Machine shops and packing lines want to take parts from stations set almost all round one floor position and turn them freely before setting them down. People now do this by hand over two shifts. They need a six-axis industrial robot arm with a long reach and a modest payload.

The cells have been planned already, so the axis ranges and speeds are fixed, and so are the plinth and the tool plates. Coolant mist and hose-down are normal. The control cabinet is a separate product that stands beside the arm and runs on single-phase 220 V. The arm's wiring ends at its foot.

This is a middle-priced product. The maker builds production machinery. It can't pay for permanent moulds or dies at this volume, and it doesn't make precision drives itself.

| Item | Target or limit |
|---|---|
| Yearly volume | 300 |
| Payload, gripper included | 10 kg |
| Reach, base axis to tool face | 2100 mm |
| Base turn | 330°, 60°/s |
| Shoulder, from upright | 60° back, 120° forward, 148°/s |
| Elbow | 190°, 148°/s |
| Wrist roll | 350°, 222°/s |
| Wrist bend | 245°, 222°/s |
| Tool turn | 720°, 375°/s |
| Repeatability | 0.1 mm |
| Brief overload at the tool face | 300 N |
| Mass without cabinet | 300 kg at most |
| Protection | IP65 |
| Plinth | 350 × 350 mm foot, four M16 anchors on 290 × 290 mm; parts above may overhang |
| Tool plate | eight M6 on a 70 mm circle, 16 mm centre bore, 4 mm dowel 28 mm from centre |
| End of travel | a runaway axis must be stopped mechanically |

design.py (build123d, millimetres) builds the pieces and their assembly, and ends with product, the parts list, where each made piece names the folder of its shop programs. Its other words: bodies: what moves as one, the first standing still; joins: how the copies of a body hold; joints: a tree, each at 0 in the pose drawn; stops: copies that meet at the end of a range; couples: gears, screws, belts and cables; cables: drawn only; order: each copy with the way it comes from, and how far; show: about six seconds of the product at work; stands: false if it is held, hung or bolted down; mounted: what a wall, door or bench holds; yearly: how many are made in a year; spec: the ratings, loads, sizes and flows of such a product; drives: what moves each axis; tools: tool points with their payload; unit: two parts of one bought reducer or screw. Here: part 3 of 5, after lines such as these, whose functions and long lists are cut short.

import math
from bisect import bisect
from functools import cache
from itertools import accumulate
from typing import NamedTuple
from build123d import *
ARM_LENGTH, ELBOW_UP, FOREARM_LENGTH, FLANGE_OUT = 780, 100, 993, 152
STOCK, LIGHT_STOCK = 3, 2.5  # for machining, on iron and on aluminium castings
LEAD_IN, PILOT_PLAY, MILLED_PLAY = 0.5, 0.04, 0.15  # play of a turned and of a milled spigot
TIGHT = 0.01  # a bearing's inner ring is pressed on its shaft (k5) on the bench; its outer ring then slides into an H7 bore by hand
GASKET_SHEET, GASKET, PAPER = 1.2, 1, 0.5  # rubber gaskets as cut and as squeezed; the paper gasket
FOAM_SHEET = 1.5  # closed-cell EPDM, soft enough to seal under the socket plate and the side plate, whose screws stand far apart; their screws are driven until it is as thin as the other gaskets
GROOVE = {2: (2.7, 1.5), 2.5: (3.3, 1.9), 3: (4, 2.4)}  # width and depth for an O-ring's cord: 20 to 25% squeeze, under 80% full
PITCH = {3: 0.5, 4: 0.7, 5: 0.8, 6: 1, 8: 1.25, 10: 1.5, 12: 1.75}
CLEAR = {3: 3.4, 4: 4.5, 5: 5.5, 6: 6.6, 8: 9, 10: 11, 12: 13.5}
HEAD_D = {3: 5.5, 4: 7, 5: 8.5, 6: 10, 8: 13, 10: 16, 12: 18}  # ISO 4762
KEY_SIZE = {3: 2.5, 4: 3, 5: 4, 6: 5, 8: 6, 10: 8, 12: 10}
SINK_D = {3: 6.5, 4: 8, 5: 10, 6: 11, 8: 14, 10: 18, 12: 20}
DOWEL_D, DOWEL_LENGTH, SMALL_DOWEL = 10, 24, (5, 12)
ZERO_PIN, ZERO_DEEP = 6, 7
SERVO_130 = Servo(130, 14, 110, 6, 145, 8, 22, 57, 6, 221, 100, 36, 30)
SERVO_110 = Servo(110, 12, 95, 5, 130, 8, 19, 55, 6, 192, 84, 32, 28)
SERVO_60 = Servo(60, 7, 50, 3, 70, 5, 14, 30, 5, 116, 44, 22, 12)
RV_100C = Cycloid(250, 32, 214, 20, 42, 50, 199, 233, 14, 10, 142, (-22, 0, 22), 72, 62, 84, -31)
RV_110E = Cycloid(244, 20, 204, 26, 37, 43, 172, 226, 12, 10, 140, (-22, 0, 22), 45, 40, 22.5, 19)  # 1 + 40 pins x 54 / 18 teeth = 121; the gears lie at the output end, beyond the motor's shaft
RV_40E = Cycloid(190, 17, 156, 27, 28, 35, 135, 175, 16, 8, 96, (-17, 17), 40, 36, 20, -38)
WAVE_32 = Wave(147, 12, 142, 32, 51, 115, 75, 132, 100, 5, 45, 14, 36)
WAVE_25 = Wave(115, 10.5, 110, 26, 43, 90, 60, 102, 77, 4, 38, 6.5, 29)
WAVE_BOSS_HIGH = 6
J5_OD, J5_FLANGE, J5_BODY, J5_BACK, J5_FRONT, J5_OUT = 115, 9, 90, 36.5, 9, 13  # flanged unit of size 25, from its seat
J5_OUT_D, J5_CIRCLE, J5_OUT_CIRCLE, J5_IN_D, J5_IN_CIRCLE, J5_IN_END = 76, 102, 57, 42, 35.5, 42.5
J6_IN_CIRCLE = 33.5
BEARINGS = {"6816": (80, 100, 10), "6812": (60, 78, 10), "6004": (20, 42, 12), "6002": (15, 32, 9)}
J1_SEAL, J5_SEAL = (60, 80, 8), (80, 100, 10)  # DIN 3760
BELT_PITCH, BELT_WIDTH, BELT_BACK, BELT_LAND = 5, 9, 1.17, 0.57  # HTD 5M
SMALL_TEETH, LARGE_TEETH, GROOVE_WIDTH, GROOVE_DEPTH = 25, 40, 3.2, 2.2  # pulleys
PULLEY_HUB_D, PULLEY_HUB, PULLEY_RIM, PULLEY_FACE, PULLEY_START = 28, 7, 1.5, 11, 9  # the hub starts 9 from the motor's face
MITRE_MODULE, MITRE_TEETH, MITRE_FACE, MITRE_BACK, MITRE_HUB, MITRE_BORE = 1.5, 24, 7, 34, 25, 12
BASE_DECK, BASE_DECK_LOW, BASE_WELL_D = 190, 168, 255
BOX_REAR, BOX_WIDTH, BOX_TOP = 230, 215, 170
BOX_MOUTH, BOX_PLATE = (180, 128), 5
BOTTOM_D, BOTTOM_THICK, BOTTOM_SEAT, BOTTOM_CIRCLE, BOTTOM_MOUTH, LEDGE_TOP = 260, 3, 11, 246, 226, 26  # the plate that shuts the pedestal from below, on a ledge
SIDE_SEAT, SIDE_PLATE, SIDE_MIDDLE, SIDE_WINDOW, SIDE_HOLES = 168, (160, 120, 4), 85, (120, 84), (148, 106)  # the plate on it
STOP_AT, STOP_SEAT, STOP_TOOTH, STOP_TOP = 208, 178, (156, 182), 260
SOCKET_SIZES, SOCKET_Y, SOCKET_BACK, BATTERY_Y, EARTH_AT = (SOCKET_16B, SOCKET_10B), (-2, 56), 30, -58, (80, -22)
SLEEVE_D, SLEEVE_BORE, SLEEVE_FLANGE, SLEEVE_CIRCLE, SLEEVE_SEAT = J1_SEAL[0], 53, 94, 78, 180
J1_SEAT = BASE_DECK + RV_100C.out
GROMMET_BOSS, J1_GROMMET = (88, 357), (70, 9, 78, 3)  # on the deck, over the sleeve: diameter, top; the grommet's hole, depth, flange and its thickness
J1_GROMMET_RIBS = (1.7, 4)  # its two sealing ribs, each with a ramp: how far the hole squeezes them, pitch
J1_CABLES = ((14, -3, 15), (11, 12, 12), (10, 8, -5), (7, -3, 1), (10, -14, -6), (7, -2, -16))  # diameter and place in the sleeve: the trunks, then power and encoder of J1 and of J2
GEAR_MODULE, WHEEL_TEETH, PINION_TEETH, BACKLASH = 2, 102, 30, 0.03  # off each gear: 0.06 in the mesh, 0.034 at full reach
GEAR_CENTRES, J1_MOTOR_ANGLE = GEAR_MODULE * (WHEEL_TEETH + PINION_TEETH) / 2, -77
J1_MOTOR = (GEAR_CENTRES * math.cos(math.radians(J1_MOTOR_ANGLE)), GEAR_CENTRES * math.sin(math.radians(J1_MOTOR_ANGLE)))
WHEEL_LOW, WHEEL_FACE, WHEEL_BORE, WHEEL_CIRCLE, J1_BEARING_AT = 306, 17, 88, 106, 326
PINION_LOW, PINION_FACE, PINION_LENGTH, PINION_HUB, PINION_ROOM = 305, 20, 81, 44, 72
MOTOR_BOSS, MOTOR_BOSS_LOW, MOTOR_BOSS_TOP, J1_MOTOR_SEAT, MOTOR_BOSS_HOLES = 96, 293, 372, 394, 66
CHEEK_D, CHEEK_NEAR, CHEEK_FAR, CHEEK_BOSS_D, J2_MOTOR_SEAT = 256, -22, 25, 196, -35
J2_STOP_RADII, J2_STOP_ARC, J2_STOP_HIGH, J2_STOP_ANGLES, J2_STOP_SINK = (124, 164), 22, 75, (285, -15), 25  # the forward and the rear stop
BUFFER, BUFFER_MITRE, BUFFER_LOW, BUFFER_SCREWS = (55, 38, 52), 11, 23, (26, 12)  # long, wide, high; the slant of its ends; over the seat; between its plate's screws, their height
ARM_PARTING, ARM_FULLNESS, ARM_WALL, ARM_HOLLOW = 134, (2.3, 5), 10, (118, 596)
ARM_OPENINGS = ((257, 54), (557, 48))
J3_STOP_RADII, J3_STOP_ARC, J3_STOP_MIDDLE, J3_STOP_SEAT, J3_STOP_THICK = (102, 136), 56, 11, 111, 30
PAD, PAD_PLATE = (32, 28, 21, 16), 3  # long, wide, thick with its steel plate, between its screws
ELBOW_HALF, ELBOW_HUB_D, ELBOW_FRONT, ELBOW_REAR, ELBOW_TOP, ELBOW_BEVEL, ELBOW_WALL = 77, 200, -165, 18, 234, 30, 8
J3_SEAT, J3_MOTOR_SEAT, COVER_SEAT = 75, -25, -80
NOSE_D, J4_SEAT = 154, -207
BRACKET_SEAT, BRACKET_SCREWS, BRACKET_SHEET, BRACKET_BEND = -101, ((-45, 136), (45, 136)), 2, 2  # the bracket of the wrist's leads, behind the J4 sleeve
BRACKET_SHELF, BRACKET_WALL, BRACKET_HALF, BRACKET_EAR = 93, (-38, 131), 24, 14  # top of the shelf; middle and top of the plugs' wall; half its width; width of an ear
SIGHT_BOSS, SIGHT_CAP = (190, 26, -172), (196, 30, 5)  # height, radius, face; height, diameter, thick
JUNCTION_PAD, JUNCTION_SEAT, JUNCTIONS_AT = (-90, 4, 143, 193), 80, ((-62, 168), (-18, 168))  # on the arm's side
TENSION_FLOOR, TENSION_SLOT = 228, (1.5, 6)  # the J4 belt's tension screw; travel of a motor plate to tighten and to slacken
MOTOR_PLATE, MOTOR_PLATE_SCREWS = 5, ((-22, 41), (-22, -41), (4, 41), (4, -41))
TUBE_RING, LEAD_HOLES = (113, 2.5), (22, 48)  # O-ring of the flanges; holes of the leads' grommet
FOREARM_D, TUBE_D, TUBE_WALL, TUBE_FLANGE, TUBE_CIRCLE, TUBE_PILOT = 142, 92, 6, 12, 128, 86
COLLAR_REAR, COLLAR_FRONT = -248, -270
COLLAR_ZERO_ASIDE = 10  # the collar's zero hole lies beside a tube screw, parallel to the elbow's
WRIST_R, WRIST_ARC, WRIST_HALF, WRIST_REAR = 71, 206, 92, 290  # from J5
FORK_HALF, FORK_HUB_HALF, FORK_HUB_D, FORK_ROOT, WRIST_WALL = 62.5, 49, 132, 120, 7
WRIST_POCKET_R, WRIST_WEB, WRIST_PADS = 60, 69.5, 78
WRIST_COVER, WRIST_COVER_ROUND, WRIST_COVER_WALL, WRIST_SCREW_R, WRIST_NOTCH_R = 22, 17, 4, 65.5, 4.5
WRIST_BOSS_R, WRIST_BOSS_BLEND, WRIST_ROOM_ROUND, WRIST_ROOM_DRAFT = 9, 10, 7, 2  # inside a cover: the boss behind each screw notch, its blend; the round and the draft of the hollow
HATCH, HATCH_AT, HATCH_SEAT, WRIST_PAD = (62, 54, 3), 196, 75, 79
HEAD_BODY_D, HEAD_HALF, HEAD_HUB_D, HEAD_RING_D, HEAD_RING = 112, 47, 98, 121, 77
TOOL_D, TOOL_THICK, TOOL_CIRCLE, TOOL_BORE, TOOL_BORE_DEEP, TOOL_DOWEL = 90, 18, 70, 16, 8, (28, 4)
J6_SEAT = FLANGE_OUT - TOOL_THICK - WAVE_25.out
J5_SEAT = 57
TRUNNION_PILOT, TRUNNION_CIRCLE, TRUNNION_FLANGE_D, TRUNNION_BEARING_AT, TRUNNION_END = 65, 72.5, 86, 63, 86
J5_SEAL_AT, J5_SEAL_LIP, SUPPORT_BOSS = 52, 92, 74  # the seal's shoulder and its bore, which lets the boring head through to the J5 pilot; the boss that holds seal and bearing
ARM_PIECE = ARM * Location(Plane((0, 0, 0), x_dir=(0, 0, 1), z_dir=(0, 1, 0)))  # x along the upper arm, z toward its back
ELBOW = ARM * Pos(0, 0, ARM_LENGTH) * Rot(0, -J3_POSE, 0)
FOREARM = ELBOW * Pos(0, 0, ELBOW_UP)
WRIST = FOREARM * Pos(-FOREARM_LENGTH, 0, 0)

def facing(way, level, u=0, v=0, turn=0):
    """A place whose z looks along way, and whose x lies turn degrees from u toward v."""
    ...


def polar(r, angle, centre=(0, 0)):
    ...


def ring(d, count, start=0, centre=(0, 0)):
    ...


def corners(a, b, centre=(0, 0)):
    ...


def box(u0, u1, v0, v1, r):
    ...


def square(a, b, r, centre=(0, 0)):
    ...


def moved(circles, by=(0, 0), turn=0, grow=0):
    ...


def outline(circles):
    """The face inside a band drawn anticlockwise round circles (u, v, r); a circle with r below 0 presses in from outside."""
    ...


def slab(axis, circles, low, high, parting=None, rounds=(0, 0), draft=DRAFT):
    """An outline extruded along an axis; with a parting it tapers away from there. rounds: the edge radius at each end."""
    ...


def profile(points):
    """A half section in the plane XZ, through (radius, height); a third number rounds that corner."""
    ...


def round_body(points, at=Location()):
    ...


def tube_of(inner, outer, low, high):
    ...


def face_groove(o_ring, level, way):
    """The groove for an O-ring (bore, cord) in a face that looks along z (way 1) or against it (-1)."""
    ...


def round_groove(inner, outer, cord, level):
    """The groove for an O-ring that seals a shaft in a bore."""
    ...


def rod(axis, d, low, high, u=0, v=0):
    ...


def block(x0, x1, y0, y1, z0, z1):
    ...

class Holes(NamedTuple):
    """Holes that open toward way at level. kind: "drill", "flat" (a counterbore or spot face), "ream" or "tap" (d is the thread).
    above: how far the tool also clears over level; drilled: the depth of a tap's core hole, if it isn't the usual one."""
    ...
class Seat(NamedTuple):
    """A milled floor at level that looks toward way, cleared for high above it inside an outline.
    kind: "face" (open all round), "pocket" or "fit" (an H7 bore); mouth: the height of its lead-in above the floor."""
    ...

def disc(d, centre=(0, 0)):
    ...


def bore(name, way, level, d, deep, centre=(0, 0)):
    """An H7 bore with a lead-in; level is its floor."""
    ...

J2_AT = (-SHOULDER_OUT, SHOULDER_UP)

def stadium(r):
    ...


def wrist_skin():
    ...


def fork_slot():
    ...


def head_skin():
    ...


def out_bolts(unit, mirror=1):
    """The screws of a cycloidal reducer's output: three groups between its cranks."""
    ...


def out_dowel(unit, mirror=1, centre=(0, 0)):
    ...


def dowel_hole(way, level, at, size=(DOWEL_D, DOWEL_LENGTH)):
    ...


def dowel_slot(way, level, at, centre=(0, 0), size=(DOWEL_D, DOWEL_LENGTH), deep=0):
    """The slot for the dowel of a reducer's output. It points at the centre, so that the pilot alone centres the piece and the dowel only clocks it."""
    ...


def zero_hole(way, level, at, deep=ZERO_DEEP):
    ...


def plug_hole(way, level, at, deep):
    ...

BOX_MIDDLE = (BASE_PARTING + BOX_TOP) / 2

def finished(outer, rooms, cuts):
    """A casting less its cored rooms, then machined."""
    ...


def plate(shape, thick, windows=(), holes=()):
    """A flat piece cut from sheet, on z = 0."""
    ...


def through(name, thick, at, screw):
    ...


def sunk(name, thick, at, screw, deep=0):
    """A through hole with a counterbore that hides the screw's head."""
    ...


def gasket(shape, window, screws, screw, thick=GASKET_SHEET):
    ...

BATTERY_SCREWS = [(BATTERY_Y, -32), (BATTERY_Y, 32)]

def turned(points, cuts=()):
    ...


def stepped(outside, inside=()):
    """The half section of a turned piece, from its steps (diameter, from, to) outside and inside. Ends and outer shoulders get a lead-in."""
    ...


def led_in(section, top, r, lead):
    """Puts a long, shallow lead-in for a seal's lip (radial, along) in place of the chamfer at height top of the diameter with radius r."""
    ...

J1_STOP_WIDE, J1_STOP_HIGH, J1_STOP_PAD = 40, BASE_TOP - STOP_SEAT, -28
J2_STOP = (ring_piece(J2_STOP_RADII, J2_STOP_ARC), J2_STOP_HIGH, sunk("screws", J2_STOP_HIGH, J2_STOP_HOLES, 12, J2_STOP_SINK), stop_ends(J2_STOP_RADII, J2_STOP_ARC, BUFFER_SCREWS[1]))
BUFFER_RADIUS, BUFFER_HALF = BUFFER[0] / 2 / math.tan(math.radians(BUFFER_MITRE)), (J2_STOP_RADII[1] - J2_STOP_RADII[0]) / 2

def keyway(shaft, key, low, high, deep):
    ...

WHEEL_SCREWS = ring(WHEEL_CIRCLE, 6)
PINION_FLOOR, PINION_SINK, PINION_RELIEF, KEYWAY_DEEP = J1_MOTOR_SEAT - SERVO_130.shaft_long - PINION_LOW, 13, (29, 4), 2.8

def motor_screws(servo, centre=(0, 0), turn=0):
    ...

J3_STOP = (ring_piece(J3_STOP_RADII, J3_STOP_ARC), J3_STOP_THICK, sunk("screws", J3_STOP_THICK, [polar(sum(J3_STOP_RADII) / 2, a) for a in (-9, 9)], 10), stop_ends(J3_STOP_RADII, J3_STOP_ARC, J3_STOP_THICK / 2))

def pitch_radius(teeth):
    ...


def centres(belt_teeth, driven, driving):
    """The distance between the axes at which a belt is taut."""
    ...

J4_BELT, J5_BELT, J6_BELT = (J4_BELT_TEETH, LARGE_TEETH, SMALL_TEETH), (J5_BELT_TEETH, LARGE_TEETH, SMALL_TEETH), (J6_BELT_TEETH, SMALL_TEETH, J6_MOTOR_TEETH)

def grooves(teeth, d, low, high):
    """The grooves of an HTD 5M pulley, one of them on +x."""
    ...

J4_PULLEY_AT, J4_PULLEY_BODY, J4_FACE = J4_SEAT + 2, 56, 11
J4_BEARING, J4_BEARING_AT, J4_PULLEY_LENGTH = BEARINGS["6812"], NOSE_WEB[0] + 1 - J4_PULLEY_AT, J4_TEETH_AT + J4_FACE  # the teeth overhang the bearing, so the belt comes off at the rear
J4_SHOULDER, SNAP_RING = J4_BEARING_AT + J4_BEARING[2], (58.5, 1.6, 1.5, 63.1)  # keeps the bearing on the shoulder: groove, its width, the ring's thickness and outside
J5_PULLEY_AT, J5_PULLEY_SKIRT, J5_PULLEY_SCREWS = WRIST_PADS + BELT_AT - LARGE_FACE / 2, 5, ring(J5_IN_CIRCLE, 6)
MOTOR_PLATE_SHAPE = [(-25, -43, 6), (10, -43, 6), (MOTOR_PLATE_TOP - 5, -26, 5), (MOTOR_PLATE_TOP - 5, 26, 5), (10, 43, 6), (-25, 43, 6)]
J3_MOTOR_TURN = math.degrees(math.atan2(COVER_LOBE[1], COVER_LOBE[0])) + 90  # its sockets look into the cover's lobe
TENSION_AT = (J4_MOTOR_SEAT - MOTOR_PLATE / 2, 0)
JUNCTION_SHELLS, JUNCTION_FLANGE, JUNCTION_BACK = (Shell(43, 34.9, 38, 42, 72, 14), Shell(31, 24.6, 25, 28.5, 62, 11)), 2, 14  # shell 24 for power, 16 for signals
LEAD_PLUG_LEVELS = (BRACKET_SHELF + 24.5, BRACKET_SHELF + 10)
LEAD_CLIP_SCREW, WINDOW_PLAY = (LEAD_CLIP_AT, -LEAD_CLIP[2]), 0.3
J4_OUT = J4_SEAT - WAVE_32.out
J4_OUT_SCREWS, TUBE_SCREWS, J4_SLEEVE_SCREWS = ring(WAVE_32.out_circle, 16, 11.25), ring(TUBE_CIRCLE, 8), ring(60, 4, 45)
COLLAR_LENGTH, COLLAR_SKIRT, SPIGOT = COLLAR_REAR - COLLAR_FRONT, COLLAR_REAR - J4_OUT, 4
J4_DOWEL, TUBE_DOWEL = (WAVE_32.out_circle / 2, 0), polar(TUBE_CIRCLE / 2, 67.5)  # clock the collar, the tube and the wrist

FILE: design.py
COLLAR = (stepped([(FOREARM_D, 0, COLLAR_LENGTH)], [(WAVE_32.out_d + 0.3, 0, COLLAR_SKIRT), (WAVE_32.boss, COLLAR_SKIRT, COLLAR_LENGTH - SPIGOT - 0.5), (TUBE_PILOT, COLLAR_LENGTH - SPIGOT - 0.5, COLLAR_LENGTH)]),
          [Holes("output screws", "drill", "+Z", COLLAR_LENGTH, J4_OUT_SCREWS, CLEAR[5], COLLAR_LENGTH - COLLAR_SKIRT + 1), Holes("counterbores", "flat", "+Z", COLLAR_LENGTH, J4_OUT_SCREWS, SINK_D[5], 5.5),
           Holes("tube screws", "tap", "+Z", COLLAR_LENGTH, TUBE_SCREWS, 6, 17, 0, COLLAR_LENGTH + 1), dowel_hole("+Z", COLLAR_LENGTH, TUBE_DOWEL, SMALL_DOWEL),
           dowel_slot("+Z", COLLAR_LENGTH, J4_DOWEL, size=SMALL_DOWEL, deep=COLLAR_LENGTH - COLLAR_SKIRT + 1), zero_hole("+X", FOREARM_D / 2, (COLLAR_ZERO_ASIDE, COLLAR_SKIRT / 2), ZERO_DEEP + 1)])
COLLAR_RING, COLLAR_RING_AT, COLLAR_GROOVE = (WAVE_32.out_d, 2), 6, WAVE_32.out_d + 2 * GROOVE[2][1]
# The forearm tube is turned in one piece with its flanges. J3's peak torque bends it by 1029 N m: 31 MPa, against about 97 that 6061-T6 stands for 5e8 reversals.
# Flanges welded to it would leave a seam that wrist and payload alone swing by 12 MPa as J4 turns over, against 14.6 for 1e7 cycles (FAT 25)
TUBE_NECK, TUBE_BORE = ((57, 0), (51, 5), (TUBE_D / 2, 12, 10)), TUBE_D - 2 * TUBE_WALL  # corners of the neck behind each flange: radius, height over the flange, round
TUBE_LENGTH = FOREARM_LENGTH - WRIST_REAR + COLLAR_FRONT  # from face to face
TUBE_HOLES = [*sunk("screws", TUBE_FLANGE, TUBE_SCREWS, 6), dowel_hole("-Z", 0, TUBE_DOWEL, SMALL_DOWEL)]  # of each end, seen from its face


def tube_section():
    """The half section of the forearm tube, whose ends are alike."""
    pilot, far = TUBE_PILOT - MILLED_PLAY, TUBE_LENGTH - TUBE_FLANGE
    steps = [(pilot, -SPIGOT, 0), (FOREARM_D, 0, TUBE_FLANGE), (TUBE_D, TUBE_FLANGE, far), (FOREARM_D, far, TUBE_LENGTH), (pilot, TUBE_LENGTH, TUBE_LENGTH + SPIGOT)]
    necks = {(TUBE_D / 2, TUBE_FLANGE): [(r, TUBE_FLANGE + z, *bend) for r, z, *bend in TUBE_NECK], (TUBE_D / 2, far): [(r, far - z, *bend) for r, z, *bend in TUBE_NECK[::-1]]}
    return [q for p in stepped(steps, [(TUBE_BORE, -SPIGOT, TUBE_LENGTH + SPIGOT)]) for q in necks.get(p, [p])]


J4_SLEEVE_AT = J4_OUT - WAVE_BOSS_HIGH - 3
J4_SLEEVE_LENGTH = J4_PULLEY_AT + J4_PULLEY_LENGTH + 4 - J4_SLEEVE_AT
J4_SLEEVE = (stepped([(70, 0, 3), (WAVE_32.bore - 2, 3, J4_SLEEVE_LENGTH)], [(25, 0, J4_SLEEVE_LENGTH)]), [through("screws", 3, J4_SLEEVE_SCREWS, 3)])


def make_forearm_collar():
    with BuildPart() as collar:
        add(turned(*COLLAR))
        add(round_groove(WAVE_32.out_d, COLLAR_GROOVE, 2, COLLAR_RING_AT), mode=Mode.SUBTRACT)
    return collar.part


def make_forearm_tube():
    with BuildPart() as tube:
        add(turned(tube_section()))
        for end in (FLOOR, Pos(0, 0, TUBE_LENGTH) * FLIP):
            add([end * tool for hole in TUBE_HOLES for tool in hole.solids()], mode=Mode.SUBTRACT)
            add(end * face_groove(TUBE_RING, 0, -1), mode=Mode.SUBTRACT)
    return tube.part


def make_j4_sleeve():
    return turned(*J4_SLEEVE)


# ================================================================ Wrist
J5_MOTOR, J6_MOTOR = (centres(*J5_BELT), 0), (centres(*J6_BELT), 0)
WRIST_SCREWS = [(-WRIST_SCREW_R, 0), (WRIST_ARC / 2, WRIST_SCREW_R), (WRIST_ARC / 2, -WRIST_SCREW_R), *(polar(WRIST_SCREW_R, a, (WRIST_ARC, 0)) for a in (-50, 0, 50))]
HATCH_SCREWS = corners(HATCH[0] - 10, HATCH[1] - 10)
J5_UNIT_SCREWS, J5_OUT_SCREWS, J6_UNIT_SCREWS, TRUNNION_SCREWS = ring(J5_CIRCLE, 12), ring(J5_OUT_CIRCLE, 12), ring(WAVE_25.circle, 12, 15), ring(TRUNNION_CIRCLE, 6, 30)
SUPPORT, J5_DOWEL = BEARINGS["6816"], polar(J5_OUT_CIRCLE / 2, 15)
WRIST_CUTS = [
    *[cut for way, sign, motor in (("+Y", 1, J5_MOTOR), ("-Y", -1, J6_MOTOR)) for cut in (
        Seat("seat of a cover", "face", way, sign * WRIST_HALF, stadium(WRIST_R + 4), 2 * STOCK),
        Seat("seat of a motor plate", "pocket", way, sign * WRIST_PADS, moved(MOTOR_PLATE_SHAPE, motor, grow=2.5), 2 * STOCK),
        Holes("cover screws", "tap", way, sign * WRIST_HALF, WRIST_SCREWS, 4, 11),
        Holes("motor plate screws", "tap", way, sign * WRIST_PADS, [(u + motor[0], v) for u, v in MOTOR_PLATE_SCREWS], 5, 9))],
    Seat("seat of the J5 unit", "pocket", "+Y", J5_SEAT, disc(J5_OD + 2), WRIST_WEB + 1 - J5_SEAT),
    bore("pilot of the J5 unit", "+Y", FORK_HUB_HALF - 1, J5_BODY, J5_SEAT - FORK_HUB_HALF + 1),
    Holes("J5 unit screws", "tap", "+Y", J5_SEAT, J5_UNIT_SCREWS, 4, 10),
    bore("seal and support bearing", "-Y", -J5_SEAL_AT, SUPPORT[1], SUPPORT_BOSS - J5_SEAL_AT),  # the outer ring floats in it: the J5 unit alone locates the head along its axis
    Seat("shoulder of the seal", "pocket", "-Y", 1 - FORK_HUB_HALF, disc(J5_SEAL_LIP), 8),
    Seat("rear face", "face", "+X", WRIST_REAR, disc(FOREARM_D + 4), 3 * STOCK),
    bore("pilot of the tube", "+X", WRIST_REAR - SPIGOT - 0.5, TUBE_PILOT, SPIGOT + 0.5),
    Holes("tube screws", "tap", "+X", WRIST_REAR, TUBE_SCREWS, 6, 12.5),
    dowel_hole("+X", WRIST_REAR, TUBE_DOWEL, SMALL_DOWEL),
    Seat("seat of the hatch", "face", "+Z", HATCH_SEAT, square(HATCH[0] + 6, HATCH[1] + 6, 4, (HATCH_AT, 0)), 2 * STOCK),
    Seat("opening of the hatch", "pocket", "+Z", WRIST_R - WRIST_WALL - 1, square(HATCH[0] - 20, HATCH[1] - 20, 8.5, (HATCH_AT, 0)), 20),
    Holes("holes for the user's valves", "tap", "-Z", 0.4 - WRIST_PAD, corners(40, 40, (HATCH_AT, 0)), 5, 8, 1),
    zero_hole("-Z", -WRIST_PAD, (HATCH_AT, 0)),
    Holes("hatch screws", "tap", "+Z", HATCH_SEAT, [(u + HATCH_AT, v) for u, v in HATCH_SCREWS], 4, 7.2, 0, 8.6),
]


@cache
def wrist_rooms():
    """The motor room with the belt pockets on both sides, and the fork's slot with the bores of J5."""
    inner, front = WRIST_R - WRIST_WALL, FORK_ROOT + 7.5
    with BuildPart() as first:
        add(slab("Y", [(front + 6, 6 - inner, 6), (WRIST_ARC, 0, inner), (front + 6, inner - 6, 6)], -FORK_HALF, FORK_HALF, rounds=(4, 4)))
        add(round_body([(0, WRIST_ARC), (56, WRIST_ARC), (56, WRIST_REAR - 23, 6), (TUBE_PILOT / 2 - STOCK, WRIST_REAR - 21), (TUBE_PILOT / 2 - STOCK, WRIST_REAR + 35), (0, WRIST_REAR + 37)], facing("+X", 0)))
        for sign, motor in ((1, J5_MOTOR), (-1, J6_MOTOR)):
            pocket = slab("Y", stadium(WRIST_POCKET_R), *sorted((sign * WRIST_WEB, sign * (WRIST_HALF + 25))))
            pad = slab("Y", moved(MOTOR_PLATE_SHAPE, motor, grow=1), *sorted((sign * 60, sign * (WRIST_PADS + LIGHT_STOCK))))
            boss = [rod("Y", 2 * WRIST_POCKET_R + 6, -SUPPORT_BOSS, -60)] * (sign < 0)
            add(pocket - [pad - block(0, WRIST_REAR, -99, 99, -33.5, 33.5), *boss])
            add(slab("Y", box(front + 0.2, J6_MOTOR[0] + 33, -33, 33, 5), *sorted((sign * 40, sign * 100))))  # window for the motors
    with BuildPart() as second:
        add(fork_slot())
        add(round_body([(0, -80), (SUPPORT[1] / 2 - LIGHT_STOCK, -80), (SUPPORT[1] / 2 - LIGHT_STOCK, -J5_SEAL_AT - LIGHT_STOCK), (J5_SEAL_LIP / 2 - LIGHT_STOCK, -J5_SEAL_AT - LIGHT_STOCK), (J5_SEAL_LIP / 2 - LIGHT_STOCK, -10), (J5_BODY / 2 - LIGHT_STOCK, 0),
                        (J5_BODY / 2 - LIGHT_STOCK, J5_SEAT + LIGHT_STOCK), (J5_OD / 2 - 1.5, J5_SEAT + LIGHT_STOCK), (J5_OD / 2 - 1.5, 80), (0, 80)], facing("+Y", 0)))
    return first.part, second.part


def make_wrist_body():
    return finished(wrist_skin(), wrist_rooms(), WRIST_CUTS)


WRIST_COVER_GRIP = 6
WRIST_COVER_CUTS = [
    Seat("joint face", "face", "-Z", 0, stadium(WRIST_R + 3), 3 * STOCK),
    Holes("screws", "drill", "-Z", 0, WRIST_SCREWS, CLEAR[4], WRIST_COVER),
    *[Seat("screw notch", "pocket", "+Z", WRIST_COVER_GRIP, [(u, v, WRIST_NOTCH_R), (u + 0.12 * (u - min(max(u, 0), WRIST_ARC)), 1.12 * v, WRIST_NOTCH_R)], WRIST_COVER) for u, v in WRIST_SCREWS],
]


@cache
def wrist_cover_room():
    """The hollow of a wrist cover, with a boss behind each screw notch."""
    with BuildPart() as room:
        with BuildSketch(Plane.XY.offset(-LIGHT_STOCK)) as mouth:
            add(outline(stadium(WRIST_POCKET_R)))
            with Locations(WRIST_SCREWS):
                Circle(WRIST_BOSS_R, mode=Mode.SUBTRACT)
            fillet(mouth.vertices(Select.LAST), WRIST_BOSS_BLEND)
        extrude(amount=LIGHT_STOCK + WRIST_COVER - WRIST_COVER_WALL)
        draft(room.faces().filter_by(Axis.Z, reverse=True), Plane.XY.offset(-LIGHT_STOCK), WRIST_ROOM_DRAFT)
        fillet(room.faces().sort_by(Axis.Z)[-1].edges(), WRIST_ROOM_ROUND)
    return room.part


@cache
def wrist_cover_casting():
    with BuildPart() as cover:
        add(slab("Z", stadium(WRIST_R), -LIGHT_STOCK, WRIST_COVER, -LIGHT_STOCK, (0, WRIST_COVER_ROUND)))
        add(wrist_cover_room(), mode=Mode.SUBTRACT)
    return cover.part


def make_wrist_cover():
    return finished(wrist_cover_casting(), [], WRIST_COVER_CUTS)


WRIST_GASKET = gasket(stadium(WRIST_R), stadium(WRIST_POCKET_R), WRIST_SCREWS, 4)
HATCH_GASKET = gasket(square(*HATCH[:2], 5), square(HATCH[0] - 20, HATCH[1] - 20, 8.5), HATCH_SCREWS, 4)
HATCH_PIECE = (square(*HATCH[:2], 5), HATCH[2], [], [through("screws", HATCH[2], HATCH_SCREWS, 4)])


def make_wrist_gasket():
    return plate(*WRIST_GASKET)


def make_hatch_gasket():
    return plate(*HATCH_GASKET)


def make_wrist_hatch():
    return plate(*HATCH_PIECE)


HEAD_FLOOR, J6_BEARING, J6_BEARING_AT = 32, BEARINGS["6004"], 42
# The mitre gears run in 40 cm3 of semi-fluid grease, kept in by the sealed bearings: in at the rear, out underneath
HEAD_PORTS = (("+X", HEAD_BODY_D / 2 - 3.5), ("-Z", 0.5 - HEAD_BODY_D / 2))
HEAD_CUTS = [
    *[Seat("side", "pocket", way, sign * HEAD_HALF, box(5 - HEAD_RING, 62, -62, 62, 10.5), 2 * STOCK) for way, sign in (("+Y", 1), ("-Y", -1))],
    bore("pilot of the J5 output", "+Y", J5_SEAT - J5_OUT, J5_OUT_D, HEAD_HALF - J5_SEAT + J5_OUT),
    Holes("J5 output screws", "drill", "+Y", J5_SEAT - J5_OUT, J5_OUT_SCREWS, CLEAR[4], 16),
    dowel_slot("+Y", J5_SEAT - J5_OUT, J5_DOWEL, size=SMALL_DOWEL),
    bore("pilot of the trunnion", "-Y", HEAD_FLOOR, TRUNNION_PILOT, HEAD_FLOOR + HEAD_HALF),
    Holes("trunnion screws", "tap", "-Y", -HEAD_HALF, TRUNNION_SCREWS, 4, 14),
    Seat("front face", "face", "-X", -J6_SEAT - 3, disc(HEAD_RING_D + 4), 3 * STOCK),
    bore("pilot of the J6 unit", "-X", -J6_SEAT, WAVE_25.od, 3),
    bore("bearing of the J6 shaft", "-X", -22, J6_BEARING[1], 36),  # the outer ring floats: the J6 unit locates the shaft
    Holes("J6 unit screws", "tap", "-X", -J6_SEAT, J6_UNIT_SCREWS, 4, 10.5),
    *[plug_hole(way, level, [(0, 0)], 26) for way, level in HEAD_PORTS],
    zero_hole("-Z", -HEAD_RING_D / 2, (-HEAD_RING - 7, 0)),
]


@cache
def head_room():
    """The gear room of the head."""
    r = TRUNNION_PILOT / 2 - LIGHT_STOCK
    with BuildPart() as room:
        add(round_body([(0, LIGHT_STOCK - HEAD_FLOOR), (r, LIGHT_STOCK - HEAD_FLOOR, 2), (r, HEAD_HALF + 5), (r - 1, HEAD_HALF + 30), (0, HEAD_HALF + 30)], facing("-Y", 0)))
        add(round_body([(0, 0), (J6_BEARING[1] / 2 - LIGHT_STOCK, 0), (J6_BEARING[1] / 2 - LIGHT_STOCK, 58), (40, 58, 8), (40, J6_SEAT + 35), (0, J6_SEAT + 37)], facing("-X", 0)))
    return room.part


def make_wrist_head():
    return finished(head_skin(), [head_room()], HEAD_CUTS)


CROSS_BEARING, CROSS_BEARING_FAR, CIRCLIP = BEARINGS["6002"], 72, (33.7, 1.3, 1.2)  # DIN 472 32 x 1.2: groove, its width, the ring's thickness
CIRCLIP_AT, TRUNNION_RIM = CROSS_BEARING_FAR + CROSS_BEARING[2], TRUNNION_BEARING_AT + SUPPORT[2]
TRUNNION_HEADS, MITRE_TIP = TRUNNION_RIM + 7, 16
TRUNNION_STEPS = [(TRUNNION_PILOT - PILOT_PLAY, MITRE_BACK - 3, HEAD_HALF), (J5_SEAL[0] - 0.1, HEAD_HALF, TRUNNION_BEARING_AT - 2), (SUPPORT[0] + TIGHT, TRUNNION_BEARING_AT, TRUNNION_RIM),
                  (TRUNNION_FLANGE_D, TRUNNION_RIM, TRUNNION_HEADS), (46, TRUNNION_HEADS, TRUNNION_END)]  # pilot, hard-anodised track of the seal, which runs up to the seat of the bearing, flange, nose
TRUNNION = (led_in(stepped(TRUNNION_STEPS, [(27, MITRE_BACK - 3, MITRE_BACK), (CROSS_BEARING[1], MITRE_BACK, TRUNNION_END)]), HEAD_HALF, TRUNNION_STEPS[1][0] / 2, (0.7, 2.5)),
            [Holes("screws", "drill", "+Z", TRUNNION_HEADS, TRUNNION_SCREWS, CLEAR[4], TRUNNION_HEADS - HEAD_HALF + 1)])
MITRE_SCREW_AT, SHAFT_FLAT = MITRE_BACK - 6, 0.5
CROSS_END = WRIST_PADS + SERVO_60.shaft_long
MITRE_KEY, CROSS_KEY = (4, 12, 24.5, MITRE_BORE / 2 - 2.5), (5, 16, WRIST_PADS + PULLEY_START + 9, SERVO_60.shaft / 2 - 3)  # DIN 6885 A: width, length, middle, floor of its keyway


def key_seat(name, wide, long, middle, floor):
    return Seat(name, "pocket", "+X", floor, [(0, middle + side * (long - wide) / 2, wide / 2) for side in (-1, 1)], wide)


MITRE_SEAT = key_seat("keyway of the gear", *MITRE_KEY)
CROSS_SHAFT = (stepped([(MITRE_BORE - 0.02, MITRE_TIP, MITRE_BACK), (CROSS_BEARING[0] + TIGHT, MITRE_BACK, MITRE_BACK + CROSS_BEARING[2]), (19, MITRE_BACK + CROSS_BEARING[2], CROSS_BEARING_FAR),
                        (CROSS_BEARING[0] + TIGHT, CROSS_BEARING_FAR, WRIST_PADS + PULLEY_START), (SERVO_60.shaft - 0.02, WRIST_PADS + PULLEY_START, CROSS_END)]),
               [MITRE_SEAT, key_seat("keyway of the pulley", *CROSS_KEY)])
J6_IN_END, J6_SHAFT_SCREWS = J6_SEAT - WAVE_25.tail, ring(J6_IN_CIRCLE, 6)
J6_SHAFT = (stepped([(MITRE_BORE - 0.02, MITRE_TIP, MITRE_BACK), (J6_BEARING[0] + TIGHT, MITRE_BACK, J6_BEARING_AT + J6_BEARING[2]), (25, J6_BEARING_AT + J6_BEARING[2], J6_IN_END - 5),
                     (40, J6_IN_END - 5, J6_IN_END), (WAVE_25.bore - PILOT_PLAY, J6_IN_END, J6_IN_END + 4)]),
            [MITRE_SEAT, Holes("screws", "drill", "+Z", J6_IN_END, J6_SHAFT_SCREWS, CLEAR[3], 6)])
TOOL_SCREWS = ring(WAVE_25.out_circle, 16, 11.25)
TOOL_FLANGE = (stepped([(TOOL_D, 0, TOOL_THICK)]),  # the tool's face: 8 x M6 on 70, centre bore 16 H7, dowel hole 4
               [bore("pilot of the J6 output", "-Z", WAVE_BOSS_HIGH + 0.5, WAVE_25.boss, WAVE_BOSS_HIGH + 0.5), bore("centre bore", "+Z", TOOL_THICK - TOOL_BORE_DEEP, TOOL_BORE, TOOL_BORE_DEEP),
                through("screws", TOOL_THICK, TOOL_SCREWS, 4), Holes("counterbores", "flat", "+Z", TOOL_THICK, TOOL_SCREWS, 7.5, 5),
                Holes("tool screws", "tap", "+Z", TOOL_THICK, ring(TOOL_CIRCLE, 8), 6, 10), Holes("dowel hole", "ream", "+Z", TOOL_THICK, [(-TOOL_DOWEL[0], 0)], TOOL_DOWEL[1], 6)])


def make_trunnion():
    with BuildPart() as trunnion:
        add(turned(*TRUNNION))
        add(rod("Z", CIRCLIP[0], CIRCLIP_AT, CIRCLIP_AT + CIRCLIP[1]), mode=Mode.SUBTRACT)
    return trunnion.part


def make_cross_shaft():
    return turned(*CROSS_SHAFT)


def make_j6_shaft():
    return turned(*J6_SHAFT)


def make_tool_flange():
    return turned(*TOOL_FLANGE)


# ================================================================ Bought parts
def drill(d, at, low, high):
    add([rod("Z", d, low, high, *p) for p in at], mode=Mode.SUBTRACT)


def threads(d, at, start, end):
    return [{"male": False, "d": d, "pitch": PITCH[d], "from": [*p, start], "to": [*p, end]} for p in at]


def hexagon(flats, low, high):
    return Solid.extrude(Face(Wire.make_polygon([(*p, low) for p in ring(flats / math.cos(math.radians(30)), 6)])), (0, 0, high - low))


def make_screw(d, length):
    """ISO 4762."""
    with BuildPart() as screw:
        revolve(profile([(0, -length), (0.42 * d, -length), (d / 2, 0.08 * d - length), (d / 2, 0), (HEAD_D[d] / 2, 0), (HEAD_D[d] / 2, 0.9 * d), (HEAD_D[d] / 2 - 0.08 * d, d), (0, d)]), Axis.Z)
        add(hexagon(KEY_SIZE[d], 0.45 * d, d), mode=Mode.SUBTRACT)
    return screw.part


def make_set_screw(d, length):
    """ISO 4026; a taper plug has the same form."""
    with BuildPart() as screw:
        revolve(profile([(0, -length), (0.39 * d, -length), (d / 2, 0.11 * d - length), (d / 2, 0), (0, 0)]), Axis.Z)
        add(hexagon(d / 2, -0.4 * length, 0), mode=Mode.SUBTRACT)
    return screw.part


def make_dowel(d=DOWEL_D, length=DOWEL_LENGTH):
    return turned(stepped([(d, 0, length)]))


def make_o_ring(inner, cord):
    with BuildPart() as seal:
        Torus((inner + cord) / 2, cord / 2)
    return seal.part


def make_ring(size, outer):
    """One ring of a ball bearing."""
    d, od, wide = BEARINGS[size]
    split = d + 0.32 * (od - d)
    return tube_of(split + 0.6, od, 0, wide) if outer else tube_of(d, split, 0, wide)


def make_lip_seal(d, od, wide):
    """Its back is z = 0; the lip points to +z."""
    r, rim = d / 2, od / 2
    return turned([(r, wide - 3), (r + 2.5, 0), (rim, 0), (rim, wide), (rim - 2, wide), (rim - 2, 2.5), (r + 4, 2.5), (r + 3, wide - 1), (r, wide - 1.8)])


def make_snap_ring():
    with BuildPart() as clip:
        add(tube_of(SNAP_RING[0], SNAP_RING[3], 0, SNAP_RING[2]))
        add(block(-2, 2, -40, 0, -1, 2), mode=Mode.SUBTRACT)
    return clip.part


def make_circlip():
    with BuildPart() as clip:
        add(tube_of(27.3, CIRCLIP[0], 0, CIRCLIP[2]))
        add(block(-3.3, 3.3, -20, 0, -1, 2), mode=Mode.SUBTRACT)
    return clip.part


def make_key(wide, long):
    return plate([(0, side * (long - wide) / 2, wide / 2) for side in (-1, 1)], wide)


def servo_sockets(s):
    """The power and the encoder socket: (how far out along y, z, diameter)."""
    if s is SERVO_60:
        return (s.square / 2, s.cap_long / 2 - s.length, s.plug), (-s.square / 2, s.cap_long / 2 - s.length, s.plug)
    return (s.square / 2 + 36, s.cap_long + 40 - s.length, s.plug), (s.cap / 2 + 16, s.cap_long / 2 - 2 - s.length, 0.6 * s.plug)


def make_servo_case(s):
    """Flange, finned frame with the stator, brake housing and encoder cap."""
    rear, frame, notch = s.cap_long - s.length, 0.955 * s.square, s.circle / math.sqrt(2) - HEAD_D[s.screw] - 4
    with BuildPart() as case:
        add(slab("Z", square(s.square, s.square, 0.06 * s.square), -s.flange, 0))
        add(round_body(stepped([(s.pilot, -1, s.pilot_high)])))
        for a, b in ((frame, notch), (notch, frame)):
            add(slab("Z", square(a, b, 2), rear, -s.flange))
        add(slab("Z", square(notch + 4, notch + 4, 3), rear, -s.flange))
        add(round_body([(0, -s.length), (s.cap / 2, -s.length, 0.03 * s.cap), (s.cap / 2, rear), (0, rear)]))
        for out, z, d in servo_sockets(s):
            add(rod("Y", d, *sorted((0, out)), 0, z))
        if s is not SERVO_60:
            add(slab("Y", square(s.plug + 12, s.plug + 12, 3, (0, servo_sockets(s)[0][1])), 0, frame / 2 + 10))  # foot of the power socket
            add([rod("Z", 9, rear - 14, rear, *p) for p in ring(s.cap + 14, 4, 45)])  # heads of the tie bolts
            for turn in (0, 180, 270):  # cooling grooves
                add([Rot(0, 0, turn) * block(frame / 2 - 2.5, frame, v - 2, v + 2, rear + 48, -s.flange - 14) for v in (-27, -9, 9, 27)], mode=Mode.SUBTRACT)
            add(tube_of(s.pilot - 3, s.pilot + 1, 1.2, 3.9), mode=Mode.SUBTRACT)  # groove of the O-ring
        drill(CLEAR[s.screw], motor_screws(s), -s.flange, 0)
        add([rod("Z", HEAD_D[s.screw] + 1.5, rear - 1, -s.flange, *p) for p in motor_screws(s)], mode=Mode.SUBTRACT)
        add(round_body(rotor_section(s, 0.3)), mode=Mode.SUBTRACT)
    return case.part


def rotor_section(s, play=0.0):
    """Shaft, magnets, brake disc and encoder disc."""
    r, rear = s.shaft / 2 + play, s.cap_long - s.length
    points = [(0, 8 - s.length - play), (r / 2, 8 - s.length - play)]
    for d, low, high in ((0.5 * s.cap, 10 - s.length, 13 - s.length), (0.58 * s.square, rear + 0.06 * s.length, rear + 0.11 * s.length), (0.48 * s.square, rear + 0.22 * s.length, -s.flange - 0.08 * s.length)):
        points += [(points[-1][0], low - play), (d / 2 + play, low - play), (d / 2 + play, high + play), (r, high + play)]
    return points + [(r, s.shaft_long - LEAD_IN), (r - LEAD_IN, s.shaft_long), (0, s.shaft_long)]


END_SCREW = {SERVO_130: 8, SERVO_110: 6}
KEY_HIGH = {6: 2.5, 5: 2}


def make_servo_rotor(s):
    with BuildPart() as rotor:
        revolve(profile(rotor_section(s)), Axis.Z)
        add(slab("X", [(0, z, s.key / 2 - 0.01) for z in (s.pilot_high + 7 + s.key / 2, s.shaft_long - 2 - s.key / 2)], 0, s.shaft / 2 + KEY_HIGH[s.key]))
        if s in END_SCREW:
            drill(END_SCREW[s], [(0, 0)], s.shaft_long - 22, s.shaft_long)
    return rotor.part


# O-rings: bore and cord. The bore rings keep the grease from the output's screw holes, the face rings keep water from them.
CASE_RINGS, CASE_RING_AT = {u: (u.body - 5, 3) for u in (RV_100C, RV_110E, RV_40E)}, -8
FACE_RINGS, BORE_RINGS = {u: (u.out_d - 14, 3) for u in CASE_RINGS}, {RV_110E: (55, 3), RV_40E: (42, 3)}
SEAT_RINGS, J5_RING, J5_RING_AT = {WAVE_32: (118, 2), WAVE_25: (86, 2)}, (J5_BODY - 2 * GROOVE[2][1], 2), 4
MOTOR_RINGS = {s: (s.pilot - 3, 2) for s in END_SCREW}


def make_cycloid_case(u):
    """The ring with the pins, the main bearings and the lip seal."""
    with BuildPart() as case:
        revolve(profile(stepped([(u.body, -u.back, 0), (u.od, 0, u.flange), (min(u.body, u.circle - HEAD_D[u.screw] - 4), u.flange, u.front)], [(u.out_d + 0.6, -u.back, u.front)])), Axis.Z)
        add(round_groove(CASE_RINGS[u][0], u.body + 1, 3, CASE_RING_AT), mode=Mode.SUBTRACT)
        add(tube_of(u.out_d, u.out_d + 8.6, -6.3, 12.3), mode=Mode.SUBTRACT)  # room of the cycloidal discs
        drill(CLEAR[u.screw], ring(u.circle, u.count), 0, u.flange)
    return case.part


INPUT_HUB, CRANK_FACE = {RV_110E: 36, RV_40E: 31}, 8


def make_cycloid_carrier(u):
    """The output with the two discs, three cranks and their gears; teeth aren't drawn."""
    with BuildPart() as carrier:
        revolve(profile(stepped([(u.out_d, -u.back - 1, u.out)], [(u.bore, -u.back - 1, u.out)])), Axis.Z)
        add([tube_of(u.out_d - 2, u.out_d + 8, low, low + 8.5) for low in (-6, 3.5)])
        for p in ring(2 * u.crank, 3):
            d = 2 * u.crank - u.pinion
            if u.mesh > 0:  # room of a gear inside the carrier
                add(rod("Z", d + 4, u.mesh - 2, u.mesh + CRANK_FACE + 2, *p), mode=Mode.SUBTRACT)
            add(rod("Z", d - 0.6, u.mesh, u.mesh + CRANK_FACE, *p))
            add(rod("Z", 16, u.mesh - 1.5 - (u.mesh > 0), u.mesh + CRANK_FACE + 3, *p))
        drill(24, ring(2 * u.crank, 3), u.out - 5, u.out)
        add([face_groove(rings[u], u.out, 1) for rings in (FACE_RINGS, BORE_RINGS) if u in rings], mode=Mode.SUBTRACT)
        drill(12, out_bolts(u), u.out - 24, u.out)
        drill(DOWEL_D, [out_dowel(u)], u.out - DOWEL_LENGTH / 2, u.out)
        if u is RV_100C:
            drill(80.6, [(0, 0)], -u.back - 1, -u.back + 9)
            drill(6, [polar(u.crank + 7, 240)], -u.back - 1, u.out)
    return carrier.part


def make_centre_gear():
    """The hollow input of the J1 reducer, as sold with it; z = 0 is the case's seat, and +z looks down."""
    steps = [(80, 12, 22), (RV_100C.pinion, 22, 33), (80, 33, WHEEL_LOW - 10 - J1_SEAT), (122, WHEEL_LOW - 10 - J1_SEAT, WHEEL_LOW - J1_SEAT),
             (WHEEL_BORE - 0.02, WHEEL_LOW - J1_SEAT, J1_BEARING_AT - J1_SEAT), (80, J1_BEARING_AT - J1_SEAT, J1_BEARING_AT + 10 - J1_SEAT)]
    with BuildPart() as centre:
        revolve(profile([(r, -z) for r, z in stepped(steps, [(SLEEVE_D + 6, steps[0][1], steps[-1][2])])]), Axis.Z)
        drill(6, WHEEL_SCREWS, -steps[3][2], -steps[3][1])
    return centre.part


def make_input_gear(u, s, wall):
    """The input gear of a cycloidal reducer: a hub, bored and keyed for its motor, and the teeth beyond it, drawn at their pitch diameter; z = 0 is the motor's face."""
    with BuildPart() as pinion:
        revolve(profile(stepped([(INPUT_HUB[u], s.pilot_high + 2, s.shaft_long + 5), (u.pinion, s.shaft_long + 5, s.shaft_long + wall)],
                                [(s.shaft, s.pilot_high + 2, s.shaft_long), (CLEAR[END_SCREW[s]], s.shaft_long, s.shaft_long + wall)])), Axis.Z)
        add(keyway(s.shaft, s.key, 0, s.shaft_long, KEYWAY_DEEP), mode=Mode.SUBTRACT)
    return pinion.part


def make_wave_housing(w):
    with BuildPart() as case:
        revolve(profile(stepped([(w.od, 0, w.rim), (w.body, w.rim, w.grip)], [(w.shaft + 0.6, 0, 5.7), (w.out_d - 2.4, 5.7, 18.3), (w.out_d - 6.4, 18.3, w.grip)])), Axis.Z)
        drill(CLEAR[w.screw], ring(w.circle, 12), 0, w.grip)
        add(face_groove(SEAT_RINGS[w], 0, -1), mode=Mode.SUBTRACT)
    return case.part


def wave_threads(w):
    """Where the threads of the output start and end; those of size 25 lie behind plain holes 15 deep."""
    return (w.out - 15, w.out - 23.5) if w is WAVE_25 else (w.out, w.out - 12)

def make_wave_output(w):
    with BuildPart() as output:
        revolve(profile(stepped([(w.out_d - 3, 6, 18), (w.out_d - 7, 18, w.grip + 2), (w.out_d - 5, w.grip + 2, w.out - 8), (w.out_d, w.out - 8, w.out), (w.boss - 0.02, w.out, w.out + WAVE_BOSS_HIGH)],
                                [(w.shaft + 0.6, 6, w.out + WAVE_BOSS_HIGH)])), Axis.Z)
        start, end = wave_threads(w)
        drill(w.screw, ring(w.out_circle, 16, 11.25), end, start)
        if w is WAVE_25:
            drill(CLEAR[w.screw], ring(w.out_circle, 16, 11.25), start, w.out)
        else:
            drill(3, J4_SLEEVE_SCREWS, w.out, w.out + WAVE_BOSS_HIGH)
            drill(SMALL_DOWEL[0], [J4_DOWEL], w.out - SMALL_DOWEL[1] / 2, w.out)
    return output.part


def make_wave_input(w):
    with BuildPart() as shaft:
        revolve(profile(stepped([(w.shaft, -w.tail, w.out + WAVE_BOSS_HIGH - 1)], [(w.bore, -w.tail, w.out + WAVE_BOSS_HIGH - 1)])), Axis.Z)
        if w is WAVE_25:
            drill(3, J6_SHAFT_SCREWS, -w.tail, 7 - w.tail)
        else:  # flats for the pulley's set screws
            add([Rot(0, 0, turn) * block(w.shaft / 2 - SHAFT_FLAT, w.shaft, -10, 10, -11.5, -4.5) for turn in (0, -90)], mode=Mode.SUBTRACT)
    return shaft.part


def make_j5_housing():
    with BuildPart() as case:
        revolve(profile(stepped([(J5_BODY, -J5_BACK, -J5_FLANGE), (J5_OD, -J5_FLANGE, 0), (J5_BODY, 0, J5_FRONT)], [(35.6, -J5_BACK, -7.3), (J5_OUT_D + 0.6, -7.3, J5_FRONT)])), Axis.Z)
        drill(CLEAR[4], J5_UNIT_SCREWS, -J5_FLANGE, 0)
        add(round_groove(J5_RING[0], J5_BODY + 1, 2, J5_RING_AT), mode=Mode.SUBTRACT)
    return case.part


def make_j5_output():
    with BuildPart() as output:
        revolve(profile(stepped([(J5_OUT_D, -7, J5_OUT)], [(35.6, -7, J5_OUT)])), Axis.Z)
        drill(4, J5_OUT_SCREWS, J5_OUT - 10, J5_OUT)
        drill(SMALL_DOWEL[0], [J5_DOWEL], J5_OUT - SMALL_DOWEL[1] / 2, J5_OUT)
    return output.part


def make_j5_input():
    with BuildPart() as shaft:
        revolve(profile(stepped([(J5_IN_D, -J5_IN_END, -J5_BACK - 0.4), (35, -J5_BACK - 0.4, J5_OUT - 1)], [(29, -J5_IN_END, J5_OUT - 1)])), Axis.Z)
        drill(3, J5_PULLEY_SCREWS, -J5_IN_END, 5.6 - J5_IN_END)
    return shaft.part


def make_small_pulley(teeth=SMALL_TEETH):
    d, low = 2 * (pitch_radius(teeth) - BELT_LAND), PULLEY_HUB + PULLEY_RIM
    high, rim = low + PULLEY_FACE, 22 + pitch_radius(teeth) - pitch_radius(SMALL_TEETH)
    with BuildPart() as wheel:
        revolve(profile([(7, 0), (PULLEY_HUB_D / 2, 0), (PULLEY_HUB_D / 2, PULLEY_HUB), (rim, PULLEY_HUB), (rim, low), (d / 2, low), (d / 2, high), (rim, high), (rim, high + PULLEY_RIM), (7, high + PULLEY_RIM)]), Axis.Z)
        add(grooves(teeth, d, low, high), mode=Mode.SUBTRACT)
        add(keyway(SERVO_60.shaft, SERVO_60.key, 0, high + PULLEY_RIM, 2.3), mode=Mode.SUBTRACT)
        add(rod("X", 4, 0, PULLEY_HUB_D, 0, PULLEY_HUB / 2 + 1), mode=Mode.SUBTRACT)
    return wheel.part


def make_mitre_gear():
    """Straight teeth on a cone of 45 degrees, whose apex is the origin; one tooth lies on +x."""
    pitch = MITRE_MODULE * MITRE_TEETH / 2
    toe, lean = 1 - MITRE_FACE / (pitch * math.sqrt(2)), math.sqrt(0.5)
    flank = [(-1.35, 0.98), (-0.6, 0.9), (0, 0.73), (0.5, 0.54), (1, 0.3)]  # height over the pitch cone and half thickness, in modules
    heel = [Vector(pitch + h * MITRE_MODULE * lean, side * w * MITRE_MODULE, pitch - h * MITRE_MODULE * lean) for side in (1, -1) for h, w in flank[::side]]
    tooth = Solid.make_loft([Wire.make_polygon(heel), Wire.make_polygon([p * toe for p in heel])], ruled=True)
    root = (pitch - 1.25 * MITRE_MODULE * lean, pitch + 1.25 * MITRE_MODULE * lean)
    with BuildPart() as wheel:
        revolve(profile([(MITRE_BORE / 2, MITRE_TIP - 0.5), (root[0] * toe - 2, MITRE_TIP - 0.5), (root[0] * toe - 0.2, root[1] * toe - 0.24), (root[0] + 0.2, root[1] + 0.24), (MITRE_HUB / 2, root[1] + 4.5),
                         (MITRE_HUB / 2, MITRE_BACK), (MITRE_BORE / 2, MITRE_BACK)]), Axis.Z)
        add([Rot(0, 0, 360 * k / MITRE_TEETH) * tooth for k in range(MITRE_TEETH)])
        add(keyway(MITRE_BORE, MITRE_KEY[0], 0, MITRE_BACK, 1.8), mode=Mode.SUBTRACT)
        add(rod("X", 4, 0, MITRE_HUB, 0, MITRE_SCREW_AT), mode=Mode.SUBTRACT)
    return wheel.part


def make_socket(size):
    """A bulkhead housing with its insert and latch pegs; its back is sealed, and four glands grip the cables."""
    (wide, long, flange), (a, b, high), (rows, count, pitch, pin) = size.flange, size.body, size.pins
    with BuildPart() as socket:
        add(slab("Z", square(wide, long, 4), 0, flange))
        add(slab("Z", square(a + 8, b + 3, 5), flange, high))
        add(slab("Z", square(a, b, 2), -14, 0))
        add([round_body(stepped([(d, -SOCKET_BACK, -10)]), Pos(0, v)) for v, d in size.glands])
        add(slab("Z", square(a + 2, b - 3, 3), high - 12, high), mode=Mode.SUBTRACT)
        add([rod("Z", pin, high - 12, high - 3, (i - (rows - 1) / 2) * 24 / rows, (k - (count - 1) / 2) * pitch) for i in range(rows) for k in range(count)])
        add([rod("X", 5, *ends, side * (b / 2 - 19), 12) for ends in ((-a / 2 - 8, -a / 2 - 3), (a / 2 + 3, a / 2 + 8)) for side in (-1, 1)])
        drill(CLEAR[4], corners(*size.holes), 0, flange)
    return socket.part


def make_battery():
    with BuildPart() as pack:
        add(slab("Z", square(36, 76, 4), -22, 0, rounds=(2, 0)))
        drill(4, [(0, v) for _, v in BATTERY_SCREWS], -9, 0)
    return pack.part


def make_junction(shell):
    """The flanged receptacle with the trunk cable's plug on it: coupling nut, screening backshell and gland."""
    with BuildPart() as junction:
        add(slab("Z", square(shell.square, shell.square, 3), 0, JUNCTION_FLANGE))
        add(round_body(stepped([(shell.body, -JUNCTION_BACK, 9), (shell.nut, 9, 27), (shell.body - 3, 27, shell.length - 16), (shell.cable + 9, shell.length - 16, shell.length)])))
        drill(CLEAR[3], corners(shell.holes, shell.holes), 0, JUNCTION_FLANGE)
    return junction.part


def make_lead_plug(long, wide, high):
    """A plug latched in its socket; the socket snaps into a wall, between a rim and two barbs."""
    wall = BRACKET_SHEET / 2
    with BuildPart() as plug:
        add(slab("X", square(wide, high, 1), -wall - 4, long / 2))
        add(slab("X", square(wide + 4, high, 1), wall, wall + 1.5))
        add(slab("X", square(wide - 4, high - 2, 1), -long / 2, 0))
        add(block(1 - long / 2, -wall - 4, wide / 2 - 3, wide / 2, -2, 2))  # latch
        for side in (1, -1):
            with BuildSketch():
                Polygon((-wall - 0.05, side * wide / 2), (-wall - 0.05, side * (wide / 2 + 0.7)), (-wall - 3.5, side * wide / 2), align=None)
            extrude(amount=2, both=True)
    return plug.part


def make_earth_terminal():
    with BuildPart() as terminal:
        add(rod("Z", 12, 0, 1))
        add([block(0, 9, -2.5, 2.5, 0, 1), block(7, 9, -2, 2, 0, 3), rod("X", 6, 7, 18, 0, 5)])
        drill(6.4, [(0, 0)], 0, 1)
    return terminal.part


def make_lead_grommet():
    """Grips the four wrist leads where they leave the tube."""
    return plate(disc(TUBE_BORE + 0.4), 8, [disc(6, p) for p in corners(*LEAD_HOLES)])


def make_j1_grommet():
    """Shuts the top of the J1 sleeve and grips its six cables; it is slit to each of them. Its flange lies on z = 0."""
    hole, deep, flange, thick = J1_GROMMET
    r, (high, pitch) = hole / 2, J1_GROMMET_RIBS
    ribs = [p for z in (-deep, -deep + pitch) for p in ((r - 0.5, z), (r + high, z + pitch - 1.5), (r + high, z + pitch - 1))]
    with BuildPart() as grommet:
        revolve(profile([(0, -deep), *ribs, (r - 0.5, -deep + 2 * pitch), (r - 0.5, 0), (flange / 2, 0), (flange / 2 - LEAD_IN, thick), (0, thick)]), Axis.Z)
        for d, *p in J1_CABLES:
            drill(d, [p], -deep, thick)
    return grommet.part


CLIP_BORE, SMALL_CLIP_BORE, CLIP_REACH = 25, 21, 25


def make_clip(d, wide=15, reach=CLIP_REACH, screw=6):
    with BuildPart() as clip:
        add(rod("Y", d + 4, -wide / 2, wide / 2, reach, d / 2 + 2))
        add(block(-screw - 2, reach, -wide / 2, wide / 2, 0, 2))
        add(rod("Y", d, -wide, wide, reach, d / 2 + 2.01), mode=Mode.SUBTRACT)
        drill(CLEAR[screw], [(0, 0)], 0, 2)
    return clip.part


def make_arm_cap():
    """A rubber cap that snaps into the lower opening of the upper arm."""
    r = ARM_OPENINGS[0][1] / 2
    return turned([(0, -2), (r + 2, -2, 1), (r + 2, 0), (r, 0), (r, ARM_WALL + 0.5), (r + 1, ARM_WALL + 0.5), (r - 1, ARM_WALL + 3), (r - 5, ARM_WALL + 3), (r - 5, 2), (0, 2)])


# ================================================================ Places
FLOOR, FLIP = Location(), Rot(180, 0, 0)
BOX_FACE = facing("+X", BOX_REAR, 0, BOX_MIDDLE)
SQUEEZED, FOAM_SQUEEZED, OVER_GASKET = Pos(0, 0, (GASKET - GASKET_SHEET) / 2), Pos(0, 0, (GASKET - FOAM_SHEET) / 2), Pos(0, 0, GASKET)
BOX_PLATE_AT, EARTH_PLACE = BOX_FACE * OVER_GASKET, facing("-Z", BASE_DECK_LOW + 1, *EARTH_AT, 90)
SOCKETS = [BOX_PLATE_AT * Pos(y, 0, BOX_PLATE) * Rot(0, 0, 180 * k) for k, y in enumerate(SOCKET_Y)]
SIDE_FACE, BOTTOM_FACE, EARTH_WASHER = facing("+Y", SIDE_SEAT, 0, SIDE_MIDDLE), facing("-Z", BOTTOM_SEAT), (6.4, 11, 0, 0.7)
J1_STOP_AT = Pos(STOP_AT, 0, STOP_SEAT) * facing("-Y", J1_STOP_WIDE / 2)
J1_PADS = [Pos(STOP_AT, 0, STOP_SEAT) * facing(way, side * J1_STOP_WIDE / 2, J1_STOP_PAD, J1_STOP_HIGH / 2) for way, side in (("-Y", -1), ("+Y", 1))]
J1_UNIT = facing("-Z", J1_SEAT)
WHEEL_TURN = Rot(0, 0, J1_MOTOR_ANGLE + 180 / WHEEL_TEETH)
WHEEL_AT = WHEEL_TURN * Pos(0, 0, WHEEL_LOW)
PINION_AT = facing("+Z", PINION_LOW, *J1_MOTOR, J1_MOTOR_ANGLE + 180)
TABLE_AT = Pos(*J1_MOTOR, MOTOR_BOSS_TOP + PAPER)
J1_MOTOR_AT, J1_ROTOR_AT = facing("-Z", J1_MOTOR_SEAT, *J1_MOTOR), facing("-Z", J1_MOTOR_SEAT, *J1_MOTOR, J1_MOTOR_ANGLE + 180)
J2_MOTOR_AT, J2_CASE_AT, J2_CARRIER_AT = facing("+Y", J2_MOTOR_SEAT, *J2_AT, 180), facing("+Y", CHEEK_FAR, *J2_AT), ARM_PIECE * Pos(0, 0, CHEEK_FAR)
J2_STOP_AT = [facing("+Y", CHEEK_FAR, *J2_AT, angle) for angle in J2_STOP_ANGLES]
BUFFER_PLATES = [at * end * Rot(0, 0, turn) for at, end, turn in zip(J2_STOP_AT, J2_STOP[3], (180, 0))]
BUFFERS = [at * Rot(0, 0, side * J2_STOP_ARC / 2) * Pos(0, side * PAD_PLATE) * Rot(0, 0, side * BUFFER_MITRE) * Pos(BUFFER_RADIUS, 0, BUFFER_LOW + BUFFER[2] / 2) * Rot(0, 0, -90) for at, side in zip(J2_STOP_AT, (1, -1))]
J3_STOP_AT = ARM_PIECE * facing("-Z", J3_STOP_SEAT, ARM_LENGTH, 0, 180 - J3_STOP_MIDDLE)
J3_PADS = [J3_STOP_AT * end for end in J3_STOP[3]]
PADS, PAD_BODIES = [*J1_PADS, *J3_PADS], ["J1 stop"] * 2 + ["upper arm"] * 2
J3_MOTOR_AT, J3_CASE_AT, J3_CARRIER_AT = ELBOW * facing("+Y", J3_MOTOR_SEAT, 0, 0, J3_MOTOR_TURN), ELBOW * facing("+Y", J3_SEAT), ARM_PIECE * Pos(ARM_LENGTH, 0, J3_SEAT)
COVER_FACE, REAR_FACE, SIGHT_AT = ELBOW * facing("-Y", COVER_SEAT), ELBOW * facing("+X", ELBOW_REAR), ELBOW * facing("-X", SIGHT_BOSS[2], 0, SIGHT_CAP[0])
JUNCTIONS, TENSION_PLACE = [ELBOW * facing("+Y", JUNCTION_SEAT, *p) for p in JUNCTIONS_AT], ELBOW * Pos(*TENSION_AT, TENSION_FLOOR)
LEAD_PLUGS, TENSION_WASHER = [ELBOW * Pos(BRACKET_WALL[0], 0, z) for z in LEAD_PLUG_LEVELS], (3.2, 7, 0, 0.5)
LEAD_CLIP_PLACE = ELBOW * facing("+Z", BRACKET_SHELF, *LEAD_CLIP_SCREW, 90)
J4_UNIT, COLLAR_AT, J4_SLEEVE_PLACE = FOREARM * facing("-X", J4_SEAT), FOREARM * facing("-X", COLLAR_REAR), FOREARM * facing("+X", J4_SLEEVE_AT)
TUBE_ENDS = [FOREARM * facing("-X", COLLAR_FRONT), WRIST * facing("+X", WRIST_REAR)]
WRIST_SIDES = [WRIST * facing("-Y", -WRIST_HALF), WRIST * facing("+Y", WRIST_HALF)]
